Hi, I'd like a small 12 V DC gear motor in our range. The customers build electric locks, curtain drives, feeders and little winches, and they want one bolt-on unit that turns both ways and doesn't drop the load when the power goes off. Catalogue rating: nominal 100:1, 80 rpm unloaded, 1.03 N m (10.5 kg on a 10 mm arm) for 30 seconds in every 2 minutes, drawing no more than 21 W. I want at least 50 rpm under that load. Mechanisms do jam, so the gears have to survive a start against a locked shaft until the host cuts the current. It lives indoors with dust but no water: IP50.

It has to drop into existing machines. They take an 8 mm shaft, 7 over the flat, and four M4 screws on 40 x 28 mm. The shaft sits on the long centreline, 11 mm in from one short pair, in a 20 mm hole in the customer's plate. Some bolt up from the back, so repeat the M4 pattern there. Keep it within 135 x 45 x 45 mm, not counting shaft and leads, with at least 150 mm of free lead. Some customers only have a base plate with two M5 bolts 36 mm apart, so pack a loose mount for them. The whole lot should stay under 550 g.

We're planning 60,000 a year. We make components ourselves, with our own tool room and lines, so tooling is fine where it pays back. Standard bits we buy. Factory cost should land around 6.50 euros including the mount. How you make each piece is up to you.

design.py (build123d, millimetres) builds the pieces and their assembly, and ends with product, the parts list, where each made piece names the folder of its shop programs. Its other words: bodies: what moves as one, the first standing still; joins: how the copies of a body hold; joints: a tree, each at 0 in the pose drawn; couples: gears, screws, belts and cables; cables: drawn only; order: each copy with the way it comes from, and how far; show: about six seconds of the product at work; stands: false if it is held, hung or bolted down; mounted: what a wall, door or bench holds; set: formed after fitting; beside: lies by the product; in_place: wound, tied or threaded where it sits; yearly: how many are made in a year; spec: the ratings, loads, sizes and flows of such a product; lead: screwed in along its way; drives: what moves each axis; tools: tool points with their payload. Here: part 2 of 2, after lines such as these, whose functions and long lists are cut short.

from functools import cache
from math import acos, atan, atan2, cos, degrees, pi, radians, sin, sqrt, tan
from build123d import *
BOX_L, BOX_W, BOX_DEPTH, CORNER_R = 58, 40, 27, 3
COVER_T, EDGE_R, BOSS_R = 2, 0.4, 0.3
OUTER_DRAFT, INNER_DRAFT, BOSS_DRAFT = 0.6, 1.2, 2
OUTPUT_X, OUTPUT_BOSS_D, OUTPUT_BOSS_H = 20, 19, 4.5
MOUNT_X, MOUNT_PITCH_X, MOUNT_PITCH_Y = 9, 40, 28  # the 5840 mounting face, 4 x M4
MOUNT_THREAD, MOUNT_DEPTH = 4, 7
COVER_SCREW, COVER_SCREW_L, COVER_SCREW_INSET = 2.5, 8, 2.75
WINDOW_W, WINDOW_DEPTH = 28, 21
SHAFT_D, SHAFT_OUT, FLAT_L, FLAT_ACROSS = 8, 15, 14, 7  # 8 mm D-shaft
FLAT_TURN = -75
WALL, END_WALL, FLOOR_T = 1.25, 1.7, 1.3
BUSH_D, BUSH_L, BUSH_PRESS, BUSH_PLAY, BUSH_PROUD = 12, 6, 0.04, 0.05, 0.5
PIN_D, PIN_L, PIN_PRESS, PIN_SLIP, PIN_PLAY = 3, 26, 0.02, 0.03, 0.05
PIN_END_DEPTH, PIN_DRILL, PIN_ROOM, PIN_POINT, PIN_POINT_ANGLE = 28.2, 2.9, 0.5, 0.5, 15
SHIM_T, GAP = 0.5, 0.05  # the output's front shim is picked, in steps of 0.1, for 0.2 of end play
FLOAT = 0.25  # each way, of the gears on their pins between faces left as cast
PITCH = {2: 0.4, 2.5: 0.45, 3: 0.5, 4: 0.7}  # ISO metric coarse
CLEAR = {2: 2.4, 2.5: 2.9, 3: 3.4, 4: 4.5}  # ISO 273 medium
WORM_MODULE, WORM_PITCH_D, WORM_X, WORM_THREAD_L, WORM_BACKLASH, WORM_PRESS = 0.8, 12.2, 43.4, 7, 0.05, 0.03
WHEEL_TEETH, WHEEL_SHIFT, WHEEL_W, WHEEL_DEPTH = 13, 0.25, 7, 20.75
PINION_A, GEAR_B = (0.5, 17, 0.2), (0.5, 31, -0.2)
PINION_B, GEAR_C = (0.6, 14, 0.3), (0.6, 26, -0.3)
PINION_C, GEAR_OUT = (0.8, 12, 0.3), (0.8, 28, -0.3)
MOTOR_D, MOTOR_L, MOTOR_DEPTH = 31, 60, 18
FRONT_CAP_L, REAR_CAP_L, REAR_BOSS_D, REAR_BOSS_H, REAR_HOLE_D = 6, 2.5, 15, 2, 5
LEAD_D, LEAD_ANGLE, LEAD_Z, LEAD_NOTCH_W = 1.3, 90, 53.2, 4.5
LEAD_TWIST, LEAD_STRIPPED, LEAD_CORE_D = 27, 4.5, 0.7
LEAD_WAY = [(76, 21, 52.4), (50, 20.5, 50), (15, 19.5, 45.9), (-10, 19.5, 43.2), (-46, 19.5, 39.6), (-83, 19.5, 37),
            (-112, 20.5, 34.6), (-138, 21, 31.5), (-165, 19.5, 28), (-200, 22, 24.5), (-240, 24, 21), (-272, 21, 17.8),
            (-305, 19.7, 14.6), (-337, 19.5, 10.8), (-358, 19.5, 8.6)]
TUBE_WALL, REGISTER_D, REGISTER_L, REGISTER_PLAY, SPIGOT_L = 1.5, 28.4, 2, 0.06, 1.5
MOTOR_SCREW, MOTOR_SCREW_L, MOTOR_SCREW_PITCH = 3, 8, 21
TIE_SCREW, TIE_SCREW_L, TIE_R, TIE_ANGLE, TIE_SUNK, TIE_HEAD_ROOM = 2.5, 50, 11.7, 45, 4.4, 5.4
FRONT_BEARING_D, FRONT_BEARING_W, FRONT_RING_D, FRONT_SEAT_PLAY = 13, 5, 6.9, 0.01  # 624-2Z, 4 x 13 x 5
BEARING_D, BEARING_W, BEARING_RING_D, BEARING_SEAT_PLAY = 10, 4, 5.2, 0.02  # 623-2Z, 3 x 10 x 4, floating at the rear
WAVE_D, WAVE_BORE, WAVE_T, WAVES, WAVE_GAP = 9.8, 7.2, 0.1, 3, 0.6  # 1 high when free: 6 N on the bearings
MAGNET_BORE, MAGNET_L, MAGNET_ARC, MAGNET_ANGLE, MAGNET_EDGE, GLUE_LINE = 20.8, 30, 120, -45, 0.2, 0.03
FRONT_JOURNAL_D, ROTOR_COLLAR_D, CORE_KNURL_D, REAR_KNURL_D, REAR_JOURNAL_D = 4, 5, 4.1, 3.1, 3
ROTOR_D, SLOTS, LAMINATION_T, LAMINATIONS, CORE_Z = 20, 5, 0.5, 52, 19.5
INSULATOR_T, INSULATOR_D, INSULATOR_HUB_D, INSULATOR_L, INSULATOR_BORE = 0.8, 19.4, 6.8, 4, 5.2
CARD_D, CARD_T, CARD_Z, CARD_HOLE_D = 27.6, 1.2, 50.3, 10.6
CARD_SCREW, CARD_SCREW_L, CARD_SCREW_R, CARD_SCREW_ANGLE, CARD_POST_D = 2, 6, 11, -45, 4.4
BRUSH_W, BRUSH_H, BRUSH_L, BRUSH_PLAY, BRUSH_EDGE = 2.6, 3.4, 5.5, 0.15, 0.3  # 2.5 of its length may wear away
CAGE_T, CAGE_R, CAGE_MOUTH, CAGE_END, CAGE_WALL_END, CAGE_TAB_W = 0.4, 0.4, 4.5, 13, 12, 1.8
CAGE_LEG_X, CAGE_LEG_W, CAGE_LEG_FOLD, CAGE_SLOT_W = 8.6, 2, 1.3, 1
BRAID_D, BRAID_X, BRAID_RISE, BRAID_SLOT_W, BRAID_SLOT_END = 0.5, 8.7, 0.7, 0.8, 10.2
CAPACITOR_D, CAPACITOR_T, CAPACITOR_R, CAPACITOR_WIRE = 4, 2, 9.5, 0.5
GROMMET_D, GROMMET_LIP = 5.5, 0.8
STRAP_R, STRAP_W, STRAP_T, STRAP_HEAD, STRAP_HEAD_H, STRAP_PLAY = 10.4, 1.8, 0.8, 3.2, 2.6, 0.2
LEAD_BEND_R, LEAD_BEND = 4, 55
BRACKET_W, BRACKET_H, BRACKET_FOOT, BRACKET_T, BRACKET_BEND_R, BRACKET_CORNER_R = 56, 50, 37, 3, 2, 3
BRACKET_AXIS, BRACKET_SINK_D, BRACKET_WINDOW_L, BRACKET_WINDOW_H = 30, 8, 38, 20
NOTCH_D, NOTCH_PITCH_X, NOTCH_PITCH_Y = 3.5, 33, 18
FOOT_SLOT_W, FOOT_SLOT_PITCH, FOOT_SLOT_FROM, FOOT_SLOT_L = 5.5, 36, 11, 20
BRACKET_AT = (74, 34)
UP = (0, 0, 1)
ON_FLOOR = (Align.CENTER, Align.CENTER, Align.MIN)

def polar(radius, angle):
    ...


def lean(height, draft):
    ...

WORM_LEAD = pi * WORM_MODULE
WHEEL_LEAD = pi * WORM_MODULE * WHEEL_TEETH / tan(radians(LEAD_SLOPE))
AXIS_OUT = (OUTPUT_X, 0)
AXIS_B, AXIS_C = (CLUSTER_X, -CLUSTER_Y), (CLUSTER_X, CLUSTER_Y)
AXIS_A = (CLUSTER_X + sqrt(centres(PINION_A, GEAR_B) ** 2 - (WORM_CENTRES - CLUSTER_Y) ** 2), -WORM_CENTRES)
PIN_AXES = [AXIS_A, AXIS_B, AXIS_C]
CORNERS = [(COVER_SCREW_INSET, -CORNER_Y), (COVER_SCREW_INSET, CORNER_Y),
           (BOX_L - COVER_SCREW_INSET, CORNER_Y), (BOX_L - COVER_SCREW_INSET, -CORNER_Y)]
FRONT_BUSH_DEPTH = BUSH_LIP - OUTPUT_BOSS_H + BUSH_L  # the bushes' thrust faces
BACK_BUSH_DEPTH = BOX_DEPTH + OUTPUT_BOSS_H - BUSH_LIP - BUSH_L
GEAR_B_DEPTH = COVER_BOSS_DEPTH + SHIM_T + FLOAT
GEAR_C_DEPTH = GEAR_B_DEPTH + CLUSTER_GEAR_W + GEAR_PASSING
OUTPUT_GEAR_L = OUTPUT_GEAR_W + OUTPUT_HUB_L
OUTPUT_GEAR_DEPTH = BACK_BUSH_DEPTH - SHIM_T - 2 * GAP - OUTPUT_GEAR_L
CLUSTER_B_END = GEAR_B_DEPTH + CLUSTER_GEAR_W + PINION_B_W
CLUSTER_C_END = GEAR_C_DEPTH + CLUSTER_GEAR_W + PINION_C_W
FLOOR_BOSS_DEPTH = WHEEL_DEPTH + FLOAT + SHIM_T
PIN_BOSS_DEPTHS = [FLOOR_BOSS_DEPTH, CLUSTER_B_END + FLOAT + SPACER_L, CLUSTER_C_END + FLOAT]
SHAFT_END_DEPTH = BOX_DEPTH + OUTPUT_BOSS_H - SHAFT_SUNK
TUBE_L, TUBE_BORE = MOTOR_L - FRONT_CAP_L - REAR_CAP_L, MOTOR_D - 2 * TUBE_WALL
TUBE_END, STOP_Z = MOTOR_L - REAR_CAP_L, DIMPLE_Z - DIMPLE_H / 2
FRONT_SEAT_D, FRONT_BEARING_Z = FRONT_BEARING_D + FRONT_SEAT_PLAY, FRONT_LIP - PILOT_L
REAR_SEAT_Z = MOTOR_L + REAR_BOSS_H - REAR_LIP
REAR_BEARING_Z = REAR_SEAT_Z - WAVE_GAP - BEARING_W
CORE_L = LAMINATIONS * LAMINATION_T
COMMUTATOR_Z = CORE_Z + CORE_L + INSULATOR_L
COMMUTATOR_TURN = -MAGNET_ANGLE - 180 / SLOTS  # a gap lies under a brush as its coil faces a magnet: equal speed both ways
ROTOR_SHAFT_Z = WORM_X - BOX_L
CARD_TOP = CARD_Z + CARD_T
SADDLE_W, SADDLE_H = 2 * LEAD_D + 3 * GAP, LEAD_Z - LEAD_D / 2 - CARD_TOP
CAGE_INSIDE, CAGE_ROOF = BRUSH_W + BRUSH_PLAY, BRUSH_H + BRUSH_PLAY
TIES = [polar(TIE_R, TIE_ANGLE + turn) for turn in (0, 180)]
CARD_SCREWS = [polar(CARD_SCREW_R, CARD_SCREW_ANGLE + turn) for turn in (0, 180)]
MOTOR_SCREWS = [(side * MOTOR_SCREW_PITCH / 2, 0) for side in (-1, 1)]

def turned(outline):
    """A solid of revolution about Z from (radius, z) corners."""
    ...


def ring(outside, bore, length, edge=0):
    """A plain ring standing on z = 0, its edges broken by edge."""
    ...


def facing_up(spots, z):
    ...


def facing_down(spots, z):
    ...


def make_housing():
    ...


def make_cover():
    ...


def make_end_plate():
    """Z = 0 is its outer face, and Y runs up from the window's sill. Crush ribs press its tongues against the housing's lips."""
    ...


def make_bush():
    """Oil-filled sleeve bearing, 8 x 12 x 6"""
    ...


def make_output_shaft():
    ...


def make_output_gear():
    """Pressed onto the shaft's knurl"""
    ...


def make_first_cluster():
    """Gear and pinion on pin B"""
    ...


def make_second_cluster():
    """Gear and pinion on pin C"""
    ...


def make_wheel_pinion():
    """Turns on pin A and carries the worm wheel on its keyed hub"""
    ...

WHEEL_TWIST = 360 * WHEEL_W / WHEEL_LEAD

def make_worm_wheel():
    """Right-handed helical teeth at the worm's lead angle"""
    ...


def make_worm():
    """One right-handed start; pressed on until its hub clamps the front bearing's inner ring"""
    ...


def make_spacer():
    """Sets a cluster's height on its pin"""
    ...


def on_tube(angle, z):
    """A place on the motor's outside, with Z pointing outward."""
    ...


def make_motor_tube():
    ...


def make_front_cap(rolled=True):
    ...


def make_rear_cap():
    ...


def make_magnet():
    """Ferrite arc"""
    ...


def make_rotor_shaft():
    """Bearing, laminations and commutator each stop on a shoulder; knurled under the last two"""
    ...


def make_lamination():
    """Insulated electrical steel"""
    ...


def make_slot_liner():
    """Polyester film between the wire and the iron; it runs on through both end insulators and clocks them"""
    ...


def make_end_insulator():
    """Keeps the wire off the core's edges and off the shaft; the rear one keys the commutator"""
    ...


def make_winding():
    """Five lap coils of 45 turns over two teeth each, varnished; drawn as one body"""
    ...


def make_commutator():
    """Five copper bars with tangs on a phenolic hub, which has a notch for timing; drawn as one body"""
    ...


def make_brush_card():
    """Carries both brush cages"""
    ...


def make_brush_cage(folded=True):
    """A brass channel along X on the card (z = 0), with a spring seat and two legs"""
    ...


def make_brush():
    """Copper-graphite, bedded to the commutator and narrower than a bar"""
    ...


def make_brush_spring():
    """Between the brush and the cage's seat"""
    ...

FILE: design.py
def make_capacitor():
    """Ceramic disc that lies on the card, a leg to each cage"""
    with BuildPart() as capacitor:
        with Locations((0, -CAPACITOR_R)):
            Cylinder(CAPACITOR_D / 2, CAPACITOR_T, align=ON_FLOOR)
        fillet(capacitor.edges().filter_by(GeomType.CIRCLE), 0.6)
        flank = -CAGE_INSIDE / 2 - CAGE_T - CAPACITOR_WIRE / 2
        for side in (-1, 1):
            with BuildLine(Plane.XY.offset(CAPACITOR_T / 2)) as leg:
                FilletPolyline((side * 0.5, -CAPACITOR_R), (side * (CAGE_MOUTH + 1), flank), (side * CAGE_LEG_X, flank), radius=1)
            with BuildSketch(Plane(leg.wire() @ 0, z_dir=leg.wire() % 0)):
                Circle(CAPACITOR_WIRE / 2)
            sweep(path=leg.wire())
    return capacitor.part


def make_grommet():
    """Z = 0 is the tube's outside. The tube's notch slides into its groove, and its tongue shuts the notch"""
    axis = (0, -MOTOR_D / 2)
    with BuildPart() as grommet:
        with Locations((0, 0, -TUBE_WALL - GROMMET_LIP)):
            Cylinder(GROMMET_D / 2, TUBE_WALL + 2 * GROMMET_LIP, align=ON_FLOOR)
        fillet(grommet.edges().filter_by(GeomType.CIRCLE), BOSS_R)
        with BuildPart(mode=Mode.SUBTRACT):
            with BuildSketch(Plane.XZ):
                with Locations(axis):
                    Circle(MOTOR_D / 2)
                    Circle(TUBE_BORE / 2, mode=Mode.SUBTRACT)
            extrude(amount=GROMMET_D, both=True)
            Cylinder(LEAD_NOTCH_W / 2, 4 * TUBE_WALL, mode=Mode.SUBTRACT)
        with BuildSketch(Plane.XZ):
            with Locations(axis):
                Circle(MOTOR_D / 2)
                Circle(REGISTER_D / 2, mode=Mode.SUBTRACT)
            Rectangle(LEAD_NOTCH_W, 4 * TUBE_WALL, mode=Mode.INTERSECT)
        extrude(amount=LEAD_Z - TUBE_END)
        with BuildSketch():  # the slot lies on both leads and keeps dust from the brushes
            SlotOverall(2 * (LEAD_D + GAP), LEAD_D)
        extrude(amount=TUBE_WALL + GROMMET_LIP, both=True, mode=Mode.SUBTRACT)
    return grommet.part


def make_lead_tie():
    """Strain relief: drawn tight round both leads and the card's saddle, from the card's underside (z = 0)"""
    high = CARD_T + SADDLE_H + LEAD_D
    with BuildPart() as tie:
        with BuildSketch(Plane.XZ):
            with Locations((0, high / 2)):
                RectangleRounded(SADDLE_W + 2 * STRAP_T, high + 2 * STRAP_T, STRAP_T)
                Rectangle(SADDLE_W, high, mode=Mode.SUBTRACT)
        extrude(amount=STRAP_W / 2, both=True)
        with Locations((0, 0, high)):
            Box(STRAP_HEAD, STRAP_HEAD, STRAP_HEAD_H, align=ON_FLOOR)
    return tie.part


# ---------------------------------------------------------------- bracket
def bracket_window():
    """The window and its four notches, about the window's middle."""
    end = (BRACKET_WINDOW_L - BRACKET_WINDOW_H) / 2
    with BuildSketch() as window:
        SlotOverall(BRACKET_WINDOW_L, BRACKET_WINDOW_H)
        for i in (-1, 1):
            for j in (-1, 1):
                SlotArc(Edge.make_line((i * end, j * NOTCH_D), (i * NOTCH_PITCH_X / 2, j * NOTCH_PITCH_Y / 2)), NOTCH_D)
    return window.sketch


BRACKET_HOLES = [(i * MOUNT_PITCH_X / 2, BRACKET_AXIS + j * MOUNT_PITCH_Y / 2) for i in (-1, 1) for j in (-1, 1)]


def make_bracket():
    """The upright's outer face is z = 0, the foot's underside y = 0, and the foot points to +Z."""
    with BuildPart() as bracket:
        with BuildSketch(Plane.YZ) as section:
            Polygon((0, 0), (BRACKET_H, 0), (BRACKET_H, BRACKET_T), (BRACKET_T, BRACKET_T), (BRACKET_T, BRACKET_FOOT), (0, BRACKET_FOOT), align=None)
            fillet(section.vertices().sort_by_distance((0, 0, 0))[0], BRACKET_BEND_R + BRACKET_T)
            fillet(section.vertices().sort_by_distance((BRACKET_T, BRACKET_T, 0))[0], BRACKET_BEND_R)
        extrude(amount=BRACKET_W / 2, both=True)
        fillet(bracket.edges().filter_by(Axis.Z).group_by(Axis.Y)[-1], BRACKET_CORNER_R)
        extrude(Pos(0, BRACKET_AXIS) * bracket_window(), amount=BRACKET_T, dir=UP, mode=Mode.SUBTRACT)
        with Locations(*facing_down(BRACKET_HOLES, 0)):
            CounterSinkHole(CLEAR[MOUNT_THREAD] / 2, BRACKET_SINK_D / 2, BRACKET_T, counter_sink_angle=90)
        with BuildSketch(Plane.XZ):
            with Locations(*[(side * FOOT_SLOT_PITCH / 2, FOOT_SLOT_FROM + FOOT_SLOT_L / 2) for side in (-1, 1)]):
                SlotCenterToCenter(FOOT_SLOT_L, FOOT_SLOT_W, rotation=90)
        extrude(amount=-BRACKET_T, mode=Mode.SUBTRACT)
    return bracket.part


# ---------------------------------------------------------------- standard parts
def pan_screw(d, length, head_d, head_h):
    with BuildPart() as screw:
        with BuildSketch(Plane.XZ):
            with BuildLine():
                Polyline((0, head_h), (0, -length), (0.38 * d, -length), (d / 2, 0.12 * d - length), (d / 2, 0), (head_d / 2, 0), (head_d / 2, 0.45 * head_h))
                ThreePointArc((head_d / 2, 0.45 * head_h), (0.41 * head_d, 0.78 * head_h), (0.28 * head_d, head_h))
                Line((0.28 * head_d, head_h), (0, head_h))
            make_face()
        revolve(axis=Axis.Z)
        for plane in (Plane.XZ, Plane.YZ):  # cross recess
            with BuildSketch(plane):
                Polygon((-0.3 * head_d, head_h), (-0.08 * head_d, 0.25 * head_h), (0.08 * head_d, 0.25 * head_h), (0.3 * head_d, head_h), align=None)
            extrude(amount=0.06 * head_d, both=True, mode=Mode.SUBTRACT)
    return screw.part


def make_gear_pin():
    with BuildPart() as pin:
        r, end = PIN_D / 2, PIN_D / 2 - lean(PIN_POINT, PIN_POINT_ANGLE)
        add(turned([(0, 0), (end, 0), (r, PIN_POINT), (r, PIN_L - PIN_POINT), (end, PIN_L), (0, PIN_L)]))
    return pin.part


def make_wave_washer():
    """As fitted; it bears on the rear bearing's outer ring only"""
    rise = (WAVE_GAP - WAVE_T) / 2
    rims = [Edge.make_spline([(*polar(d / 2, a), rise * (1 - cos(radians(WAVES * a)))) for a in range(0, 360, 10)], periodic=True)
            for d in (WAVE_BORE, WAVE_D)]
    with BuildPart() as washer:
        add(Solid.extrude(Face.make_surface_from_curves(*rims), (0, 0, WAVE_T)))
    return washer.part


# ---------------------------------------------------------------- places
BOX = Plane((0, 0, 0), x_dir=(0, 0, 1), z_dir=(0, -1, 0)).location
MOTOR = Location((0, MOTOR_DEPTH, BOX_L))


def in_box(axis, depth, turn=0):
    return BOX * Location((*axis, -depth), (0, 0, turn))


def in_motor(z, turn=0):
    return MOTOR * Location((0, 0, z), (0, 0, turn))


def meshing(axis, turn, pinion, next_axis, gear):
    """The turn of the gear that puts a gap to the pinion's tooth."""
    way = degrees(atan2(next_axis[1] - axis[1], next_axis[0] - axis[0]))
    return way + 180 - 180 / gear[1] - (turn - way) * pinion[1] / gear[1]


TURN_A = 90 - WHEEL_TWIST * (WHEEL_DEPTH - MOTOR_DEPTH) / WHEEL_W
TURN_B = meshing(AXIS_A, TURN_A, PINION_A, AXIS_B, GEAR_B)
TURN_C = meshing(AXIS_B, TURN_B, PINION_B, AXIS_C, GEAR_C)
TURN_OUT = meshing(AXIS_C, TURN_C, PINION_C, AXIS_OUT, GEAR_OUT)
TURN_WORM = -360 * (AXIS_A[0] - WORM_X) / WORM_LEAD
MOTOR_SCREW_Z = -END_WALL - lean(MOTOR_DEPTH - COVER_T, INNER_DRAFT) - 0.02
SHIM_PLACES = [in_box(AXIS_A, FLOOR_BOSS_DEPTH), in_box(AXIS_A, GEAR_B_DEPTH - FLOAT), in_box(AXIS_B, GEAR_B_DEPTH - FLOAT)]
BRUSH_Z = CARD_TOP + BRUSH_H / 2


def spot(place):
    return [round(v, 3) for v in place.position]


def on_motor(point, way):
    return ["frame", spot(MOTOR * Pos(point)), [round(v, 3) for v in Vector(way).normalized()]]


def lead(side):
    """One lead from its brush cage, through the tie and the grommet and twisted with its fellow round the motor; then its bare end."""
    beside, flank = side * (LEAD_D / 2 + GAP), CAGE_INSIDE / 2 + CAGE_T + LEAD_D / 2
    tied = Vector(beside, STRAP_R - STRAP_W / 2, LEAD_Z)
    slant = Vector(0, 1).rotate(Axis.Z, side * LEAD_BEND)
    bend = tied - (slant + Vector(0, 1)) * LEAD_BEND_R * tan(radians(LEAD_BEND / 2))
    soldered = bend - slant * (bend.Y - flank) / slant.Y
    inside = [on_motor(soldered, slant), on_motor(bend, slant), on_motor(tied, (0, 1, 0)),
              on_motor((beside, TUBE_BORE / 2 - GROMMET_LIP, LEAD_Z), (0, 1, 0))]
    mouth = (0, MOTOR_D / 2 + GROMMET_LIP, LEAD_Z)
    way = [(*polar(radius, angle), z) for angle, radius, z in LEAD_WAY]
    middle = Edge.make_spline([mouth, *way], tangents=[(0, 1, 0), (Vector(way[-1]) - Vector(way[-2])).normalized()], scale=False)
    count = round(6 * middle.length / LEAD_TWIST)

    def strand(u):
        along, ahead = middle @ u, middle % u
        across = ahead.cross(Vector(UP)).normalized()
        twist = 2 * pi * max(u * middle.length - 2 * LEAD_STRIPPED, 0) / LEAD_TWIST
        return along + (across * cos(twist) + ahead.cross(across) * sin(twist)) * beside

    steps = [k / count for k in range(count + 1)]
    outside = [on_motor(strand(u), strand(min(u + 0.001, 1)) - strand(max(u - 0.001, 0))) for u in steps]
    return inside + outside, [outside[-1], on_motor(strand(1) + (middle % 1) * LEAD_STRIPPED, middle % 1)]


def braid(side):
    """From the brush up through the cage's slot, in a loop that is long enough for its wear and stays off the rear cap, and down onto the cage."""
    roof, span = CARD_TOP + CAGE_ROOF + CAGE_T, 6.2 * BRAID_D
    near, far, bow = side * BRAID_X, side * (BRAID_X + span), roof + BRAID_RISE
    return [on_motor((near, 0, CARD_TOP + BRUSH_H), UP), on_motor((near, 0, bow), UP), on_motor(((near + far) / 2, 0, bow + span / 2), (side, 0, 0)),
            on_motor((far, 0, bow), (0, 0, -1)), on_motor((far, 0, roof), (0, 0, -1))]


if __name__ == "__main__":
    bush, gear_pin, spacer, magnet = make_bush(), make_gear_pin(), make_spacer(), make_magnet()
    lamination, liner, insulator = make_lamination(), make_slot_liner(), make_end_insulator()
    cage, brush, spring = make_brush_cage(), make_brush(), make_brush_spring()
    pin_shim, shaft_shim = ring(7, 3.2, SHIM_T), ring(14, SHAFT_D + 0.1, SHIM_T)
    inner_ring, outer_ring = ring(BEARING_RING_D, REAR_JOURNAL_D, BEARING_W), ring(BEARING_D, BEARING_RING_D + 0.4, BEARING_W)
    front_inner_ring, front_outer_ring = ring(FRONT_RING_D, FRONT_JOURNAL_D, FRONT_BEARING_W), ring(FRONT_BEARING_D, FRONT_RING_D + 0.4, FRONT_BEARING_W)
    cover_screw, motor_screw = pan_screw(COVER_SCREW, COVER_SCREW_L, 4.5, 1.7), pan_screw(MOTOR_SCREW, MOTOR_SCREW_L, 5.6, 2.4)
    tie_screw, card_screw = pan_screw(TIE_SCREW, TIE_SCREW_L, 5, 2.1), pan_screw(CARD_SCREW, CARD_SCREW_L, 4, 1.6)
    assembly = Compound(children=[
        BOX * make_housing(),  # Housing-1
        BOX * make_cover(),  # Cover-1
        Location((0, WINDOW_DEPTH, 0), (0, 0, 180)) * make_end_plate(),  # End plate-1
        *[in_box(corner, 0) * cover_screw for corner in CORNERS],  # Cover screw
        *[in_box(AXIS_OUT, depth) * bush for depth in (BACK_BUSH_DEPTH + BUSH_L, FRONT_BUSH_DEPTH)],  # Bush
        *[in_box(AXIS_OUT, depth) * shaft_shim for depth in (BACK_BUSH_DEPTH - GAP, FRONT_BUSH_DEPTH + GAP + SHIM_T)],  # Shaft shim
        in_box(AXIS_OUT, SHAFT_END_DEPTH, FLAT_TURN) * make_output_shaft(),  # Output shaft-1
        in_box(AXIS_OUT, OUTPUT_GEAR_DEPTH + OUTPUT_GEAR_L, TURN_OUT) * make_output_gear(),  # Output gear-1
        *[in_box(axis, PIN_END_DEPTH) * gear_pin for axis in PIN_AXES],  # Gear pin
        *[place * pin_shim for place in SHIM_PLACES],  # Pin shim
        in_box(AXIS_B, PIN_BOSS_DEPTHS[1]) * spacer,  # Spacer-1
        in_box(AXIS_C, GEAR_C_DEPTH - FLOAT) * spacer,  # Spacer-2
        in_box(AXIS_C, CLUSTER_C_END, TURN_C) * make_second_cluster(),  # Second cluster-1
        in_box(AXIS_B, CLUSTER_B_END, TURN_B) * make_first_cluster(),  # First cluster-1
        in_box(AXIS_A, WHEEL_DEPTH, TURN_A) * make_wheel_pinion(),  # Wheel pinion-1
        in_box(AXIS_A, WHEEL_DEPTH, TURN_A) * make_worm_wheel(),  # Worm wheel-1
        in_motor(ROTOR_SHAFT_Z, TURN_WORM) * make_worm(),  # Worm-1
        *[MOTOR * place * motor_screw for place in facing_down(MOTOR_SCREWS, MOTOR_SCREW_Z)],  # Motor screw
        MOTOR * make_front_cap(),  # Front cap-1
        in_motor(FRONT_CAP_L) * make_motor_tube(),  # Motor tube-1
        MOTOR * make_rear_cap(),  # Rear cap-1
        *[MOTOR * place * tie_screw for place in facing_down(TIES, TIE_SUNK)],  # Tie screw
        *[in_motor(STOP_Z - MAGNET_L, MAGNET_ANGLE + turn) * magnet for turn in (0, 180)],  # Magnet
        in_motor(FRONT_BEARING_Z) * front_outer_ring,  # Fixed bearing outer ring-1
        in_motor(FRONT_BEARING_Z) * front_inner_ring,  # Fixed bearing inner ring-1
        in_motor(REAR_BEARING_Z) * outer_ring,  # Bearing outer ring-1
        in_motor(REAR_BEARING_Z) * inner_ring,  # Bearing inner ring-1
        in_motor(REAR_SEAT_Z - WAVE_GAP) * make_wave_washer(),  # Wave washer-1
        in_motor(ROTOR_SHAFT_Z) * make_rotor_shaft(),  # Rotor shaft-1
        *[in_motor(CORE_Z + k * LAMINATION_T) * lamination for k in range(LAMINATIONS)],  # Lamination
        *[MOTOR * place * insulator for place in facing_down([(0, 0)], CORE_Z) + facing_up([(0, 0)], CORE_Z + CORE_L)],  # End insulator
        *[in_motor(CORE_Z - INSULATOR_T, 360 * k / SLOTS) * liner for k in range(SLOTS)],  # Slot liner
        in_motor(CORE_Z) * make_winding(),  # Winding-1
        in_motor(COMMUTATOR_Z, COMMUTATOR_TURN) * make_commutator(),  # Commutator-1
        in_motor(CARD_Z) * make_brush_card(),  # Brush card-1
        *[MOTOR * place * card_screw for place in facing_down(CARD_SCREWS, CARD_Z)],  # Card screw
        *[in_motor(CARD_TOP, turn) * cage for turn in (0, 180)],  # Brush cage
        *[in_motor(BRUSH_Z, turn) * brush for turn in (0, 180)],  # Brush
        *[in_motor(BRUSH_Z, turn) * Location((CAGE_END, 0, 0), (0, -90, 0)) * spring for turn in (0, 180)],  # Brush spring
        in_motor(CARD_TOP) * make_capacitor(),  # Capacitor-1
        MOTOR * Location((0, STRAP_R, CARD_Z)) * make_lead_tie(),  # Lead tie-1
        MOTOR * on_tube(LEAD_ANGLE, LEAD_Z) * make_grommet(),  # Grommet-1
        Plane((*BRACKET_AT, BRACKET_W / 2), x_dir=(0, 0, -1), z_dir=(0, 1, 0)).location * make_bracket(),  # Bracket-1
    ])

(RED, RED_END), (BLACK, BLACK_END) = lead(1), lead(-1)
STACK = [f"Lamination-{k + 1}" for k in range(LAMINATIONS)]
LINERS = [f"Slot liner-{k + 1}" for k in range(SLOTS)]
FRONT, BACK, DOWN = (0, -1, 0), (0, 1, 0), (0, 0, -1)


def put(*copies, way, travel):
    return {"put": list(copies), "from": way, "travel": travel}


def hinge(name, axis):
    return {"name": name, "type": "hinge", "on": "frame", "moves": name, "at": spot(in_box(axis, MOTOR_DEPTH)), "axis": FRONT}


product = {
    "name": "Worm gear motor",
    "yearly": 60000,
    "pieces": {
        "Housing": {"folder": "housing", "material": "zinc", "finish": "chrome"},
        "Cover": {"folder": "cover", "material": "zinc", "finish": "chrome"},
        "End plate": {"folder": "end_plate", "material": "zinc", "finish": "chrome"},
        "Output shaft": {"folder": "output_shaft", "material": "steel C45", "finish": "polished steel"},
        "Output gear": {"folder": "output_gear", "material": "sintered steel", "finish": "steel"},
        "Second cluster": {"folder": "second_cluster", "material": "sintered steel", "finish": "steel"},
        "First cluster": {"folder": "first_cluster", "material": "sintered steel", "finish": "steel"},
        "Wheel pinion": {"folder": "wheel_pinion", "material": "sintered steel", "finish": "steel"},
        "Worm wheel": {"folder": "worm_wheel", "material": "acetal (POM)", "finish": "white plastic"},
        "Worm": {"folder": "worm", "material": "brass C360", "finish": "brass"},
        "Spacer": {"folder": "spacer", "material": "brass C360", "finish": "brass"},
        "Front cap": {"folder": "front_cap", "material": "zinc", "finish": "chrome", "set": True},
        "Rear cap": {"folder": "rear_cap", "material": "zinc", "finish": "chrome"},
        "Motor tube": {"folder": "motor_tube", "material": "mild steel S235", "finish": "black paint"},
        "Rotor shaft": {"folder": "rotor_shaft", "material": "steel C45", "finish": "steel"},
        "Lamination": {"folder": "lamination", "material": "electrical steel M400-50A", "finish": "steel"},
        "End insulator": {"folder": "end_insulator", "material": "PA6-GF30", "finish": "white plastic"},
        "Brush card": {"folder": "brush_card", "material": "PBT-GF30 V0", "finish": "black plastic"},
        "Brush cage": {"folder": "brush_cage", "material": "brass C260", "finish": "brass", "set": True},
        "Brush spring": {"folder": "brush_spring", "material": "spring steel", "finish": "nickel"},
        "Grommet": {"folder": "grommet", "material": "rubber NBR", "finish": "black rubber"},
        "Bracket": {"folder": "bracket", "material": "steel DC01", "finish": "black paint"},
        "Cover screw": {"bought": "JIS B1111 pan head screw M2.5x8, cross recess", "material": "steel", "finish": "zinc steel", "grams": 0.4,
                        "threads": [{"male": True, "d": COVER_SCREW, "pitch": PITCH[COVER_SCREW], "from": [0, 0, 0], "to": [0, 0, -COVER_SCREW_L]}]},
        "Motor screw": {"bought": "ISO7045 M3x8"},
        "Tie screw": {"bought": "motor tie screw M2.5x50, pan head, cross recess", "material": "steel", "finish": "zinc steel", "grams": 2,
                      "threads": [{"male": True, "d": TIE_SCREW, "pitch": PITCH[TIE_SCREW], "from": [0, 0, 10 - TIE_SCREW_L], "to": [0, 0, -TIE_SCREW_L]}]},
        "Card screw": {"bought": "ISO7045 M2x6"},
        "Gear pin": {"bought": "ISO 8734 hardened dowel pin 3 m6 x 26", "material": "bearing steel 100Cr6", "finish": "steel", "grams": 1.4},
        "Bush": {"bought": "DIN 1850-3 oil-impregnated sintered bronze sleeve bearing 8 x 12 x 6", "material": "sintered bronze", "finish": "bronze", "grams": 2.5},
        "Pin shim": {"bought": "ISO7089 M3"},
        "Shaft shim": {"bought": "DIN 988 shim washer 8x14x0.5", "material": "spring steel", "finish": "steel", "grams": 0.4},
        "Fixed bearing outer ring": {"bought": "BEARING 624"},
        "Fixed bearing inner ring": {"bought": "BEARING 624"},
        "Bearing outer ring": {"bought": "BEARING 623"},
        "Bearing inner ring": {"bought": "BEARING 623"},
        "Wave washer": {"bought": "wave washer for a 623 bearing, 9.8 x 7.2 x 0.1, free height 1", "material": "spring steel", "finish": "steel", "grams": 0.03},
        "Magnet": {"bought": "ferrite arc magnet Y30, R14 x R10.4 x 30, 120 degrees", "material": "ferrite", "finish": "dark grey", "grams": 13.4},
        # 1.07 ohm a coil, and as much between the brushes with one coil shorted; 1.42 cold and 1.7 warm with brushes and leads; 0.0137 N m per ampere
        "Winding": {"bought": "enamelled copper wire 0.3 mm, 22 m: motor winding 12 V 1.8 A", "material": "copper", "finish": "copper", "grams": 14},
        "Slot liner": {"bought": "slot insulation, polyester film 0.2 x 27.6, creased off the roll", "material": "PET", "finish": "white plastic", "grams": 0.12},
        "Commutator": {"bought": "commutator, 5 bars, 8 x 3.05 x 7", "material": "copper", "finish": "copper", "grams": 1.2},
        "Brush": {"bought": "copper-graphite brush 2.6 x 3.4 x 5.5 with braid", "material": "copper-graphite", "finish": "dark brown", "grams": 0.2},
        "Capacitor": {"bought": "ceramic disc capacitor 100 nF 50 V", "material": "ceramic", "finish": "orange plastic", "grams": 0.1},
        "Lead tie": {"bought": "miniature cable tie 1.8 mm, trimmed", "material": "PA6", "finish": "white plastic", "grams": 0.05},
    },
    "bodies": {
        "frame": ["Housing-1"],  # with the brushes, which slide in their cages as they wear
        "output": ["Output shaft-1", "Output gear-1"],
        "second cluster": ["Second cluster-1"],
        "first cluster": ["First cluster-1"],
        "worm wheel": ["Wheel pinion-1", "Worm wheel-1"],
        "rotor": ["Rotor shaft-1", "Worm-1", *STACK, *LINERS, "End insulator-1", "End insulator-2", "Winding-1", "Commutator-1",
                  "Fixed bearing inner ring-1", "Bearing inner ring-1"],
    },
    "joins": [
        ["Bush-1", "Housing-1", "press"], ["Bush-2", "Cover-1", "press"], ["End plate-1", "Housing-1", "press"],
        *[[f"Gear pin-{k}", "Housing-1", "press"] for k in (2, 3)],
        ["Output gear-1", "Output shaft-1", "press"], ["Worm wheel-1", "Wheel pinion-1", "press"],
        *[[copy, "Rotor shaft-1", "press"] for copy in ["Worm-1", *STACK, "Commutator-1"]],
        ["Winding-1", "End insulator-1", "tie"], ["Winding-1", "End insulator-2", "tie"],
        ["Winding-1", "Commutator-1", "solder"],  # fused under the tangs
        ["Front cap-1", "Fixed bearing outer ring-1", "stake"],
        *[[f"Magnet-{k}", "Motor tube-1", "glue"] for k in (1, 2)],
        *[[f"Brush cage-{k}", "Brush card-1", "stake"] for k in (1, 2)],  # legs folded under the card
        *[["Capacitor-1", f"Brush cage-{k}", "solder"] for k in (1, 2)],
        ["Lead tie-1", "Brush card-1", "tie"],
    ],
    "joints": [
        hinge("output", AXIS_OUT), hinge("second cluster", AXIS_C), hinge("first cluster", AXIS_B), hinge("worm wheel", AXIS_A),
        {"name": "rotor", "type": "hinge", "on": "frame", "moves": "rotor", "at": spot(in_motor(MOTOR_L / 2)), "axis": UP},
    ],
    "couples": [
        {"follows": "second cluster", "drive": "output", "ratio": -GEAR_OUT[1] / PINION_C[1], "between": ["Second cluster-1", "Output gear-1"]},
        {"follows": "first cluster", "drive": "second cluster", "ratio": -GEAR_C[1] / PINION_B[1], "between": ["First cluster-1", "Second cluster-1"]},
        {"follows": "worm wheel", "drive": "first cluster", "ratio": -GEAR_B[1] / PINION_A[1], "between": ["Wheel pinion-1", "First cluster-1"]},
        {"follows": "rotor", "drive": "worm wheel", "ratio": WHEEL_TEETH, "between": ["Worm-1", "Worm wheel-1"]},
    ],
    # Rated: 0.0216 N m at 1.73 A through 102.7:1 at 46.4 % (greased worm at a running friction of 0.05, spur stages at 95 %), 61 rpm,
    # for 30 s in every 2 minutes. A friction of 0.08, cold or not run in, takes 2.2 A.
    # Peak: a cold start against a locked shaft, 8.5 A at 29 %. The wheel's teeth then carry 97 N, 39 MPa at the root; 12 MPa at the rating.
    # Unpowered, the worm locks at rest; still sliding at 0.05, the rated load returns 1.4 N mm to the rotor, and the brushes brake with 2.
    "drives": [{"joint": "output", "by": ["Magnet-1", "Winding-1"], "rated": 1.03, "peak": 3.4, "speed": 480}],
    # the rated load is 10.5 kg on an arm of 10 mm
    "tools": [{"on": "Output shaft-1", "at": [10, -OUTPUT_BOSS_H - SHAFT_OUT / 2, OUTPUT_X], "payload_kg": 10.5}],
    # Supply: one rail, 12 V DC from the host's H-bridge, 1.73 A rated, 8.5 A stalled cold; switch, fuse and stop button are the host's.
    # Motor: red lead (22 AWG) > cage 1 > braid > brush 1 > commutator > winding > brush 2 > braid > cage 2 > black lead.
    # The capacitor lies across the cages. There is no brake but the worm, and no encoder, sensor or fan.
    "cables": [
        {"d": LEAD_D, "finish": "red plastic", "through": RED},
        {"d": LEAD_D, "finish": "black plastic", "through": BLACK},
        *[{"d": LEAD_CORE_D, "finish": "tin", "through": end} for end in (RED_END, BLACK_END)],
        *[{"d": BRAID_D, "finish": "copper", "through": braid(side)} for side in (1, -1)],
    ],
    # Every screw goes in with medium threadlocker, and the teeth are greased.
    "order": [
        {"group": "rotor", "steps": [
            {"put": ["Rotor shaft-1"]},
            *[put(copy, way=UP, travel=50) for copy in STACK],  # lined up on a mandrel in the slots and pressed home as one stack
            put(*LINERS, way=UP, travel=35),
            put("End insulator-1", way=DOWN, travel=40), put("End insulator-2", way=UP, travel=25), put("Commutator-1", way=UP, travel=20),
            {"put": ["Winding-1"], "in_place": "wound"}]},  # then fused and varnished; the commutator is skimmed and the rotor balanced with putty

        {"group": "brush gear", "steps": [
            {"put": ["Brush card-1"]},
            put("Brush cage-1", "Brush cage-2", way=UP, travel=10),
            *[{"put": [f"{piece}-{k}"], "path": [[side * inward, 0, 0], [0, 0, 10]]}
              for piece, inward in (("Brush spring", 11), ("Brush", 6.5)) for k, side in ((1, -1), (2, 1))],  # the fork goes in after them
            put("Capacitor-1", way=UP, travel=10),
            {"put": ["Lead tie-1"], "in_place": "tied"}]},  # once the leads are soldered on
        {"group": "stator", "steps": [
            {"put": ["Motor tube-1"]},
            put("Magnet-1", "Magnet-2", way=DOWN, travel=45)]},  # against the shoulder; they are magnetised once the motor is shut
        {"group": "front end", "steps": [
            {"put": ["Front cap-1"]},
            put("Fixed bearing outer ring-1", "Fixed bearing inner ring-1", way=UP, travel=15)]},
        {"group": "motor", "steps": [
            {"put": ["Rear cap-1"]},
            put("Wave washer-1", way=DOWN, travel=15),
            put("Bearing outer ring-1", "Bearing inner ring-1", way=DOWN, travel=15),
            put("@brush gear", way=DOWN, travel=15),
            put("Card screw-1", "Card screw-2", way=DOWN, travel=12),
            put("@rotor", way=DOWN, travel=20),  # then the fork is drawn out sideways, over the capacitor's legs
            put("Grommet-1", way=BACK, travel=6),  # along the leads
            put("@stator", way=DOWN, travel=80),
            put("@front end", way=DOWN, travel=30),
            put("Tie screw-1", "Tie screw-2", way=DOWN, travel=75),
            put("Worm-1", way=DOWN, travel=20)]},  # the shaft's end stands on a 4.5 anvil through the rear cap's hole, which spares the bearings
        {"group": "output", "steps": [{"put": ["Output shaft-1"]}, put("Output gear-1", way=BACK, travel=20)]},
        {"group": "worm wheel", "steps": [{"put": ["Wheel pinion-1"]}, put("Worm wheel-1", way=BACK, travel=10)]},
        {"group": "cover", "steps": [{"put": ["Cover-1"]}, put("Bush-2", way=BACK, travel=15)]},
        {"put": ["Housing-1"]},
        put("Bush-1", way=FRONT, travel=35),
        put("Gear pin-2", "Gear pin-3", way=FRONT, travel=30),
        put("@motor", way=UP, travel=25),
        {"put": ["Motor screw-1", "Motor screw-2"], "path": [[0, 0, -9], [0, -25, 0]]},  # driven through the end window
        put("Gear pin-1", way=FRONT, travel=30),
        put("Shaft shim-1", "Pin shim-1", "Spacer-1", way=FRONT, travel=30),
        put("@output", way=FRONT, travel=35),
        put("Second cluster-1", way=FRONT, travel=30),
        {**put("@worm wheel", way=FRONT, travel=25), "lead": WHEEL_LEAD, "at": spot(in_box(AXIS_A, MOTOR_DEPTH))},
        put("First cluster-1", way=FRONT, travel=20),
        put("Pin shim-2", "Pin shim-3", "Spacer-2", "Shaft shim-2", way=FRONT, travel=30),
        put("End plate-1", way=FRONT, travel=25),
        put("@cover", way=FRONT, travel=30),
        put(*[f"Cover screw-{k}" for k in (1, 2, 3, 4)], way=FRONT, travel=15),
        put("Bracket-1", way=UP, travel=20),
    ],
    "show": [{"move": {"output": 360}, "seconds": 2.5, "steady": True}, {"move": {"output": 360}, "seconds": 0.5},
             {"move": {"output": 90}, "seconds": 1.5}, {"move": {"output": 0}, "seconds": 1.5}],
    "stands": False,
    "mounted": ["Cover-1"],
    "beside": ["Bracket-1"],
    "spec": {"grams": 469, "volts": 12, "watts": 21, "ip": 50, "mates": [["Cover-1", "M4"]], "loads": [{"joint": "output", "newton_metres": 1.03}]},
}
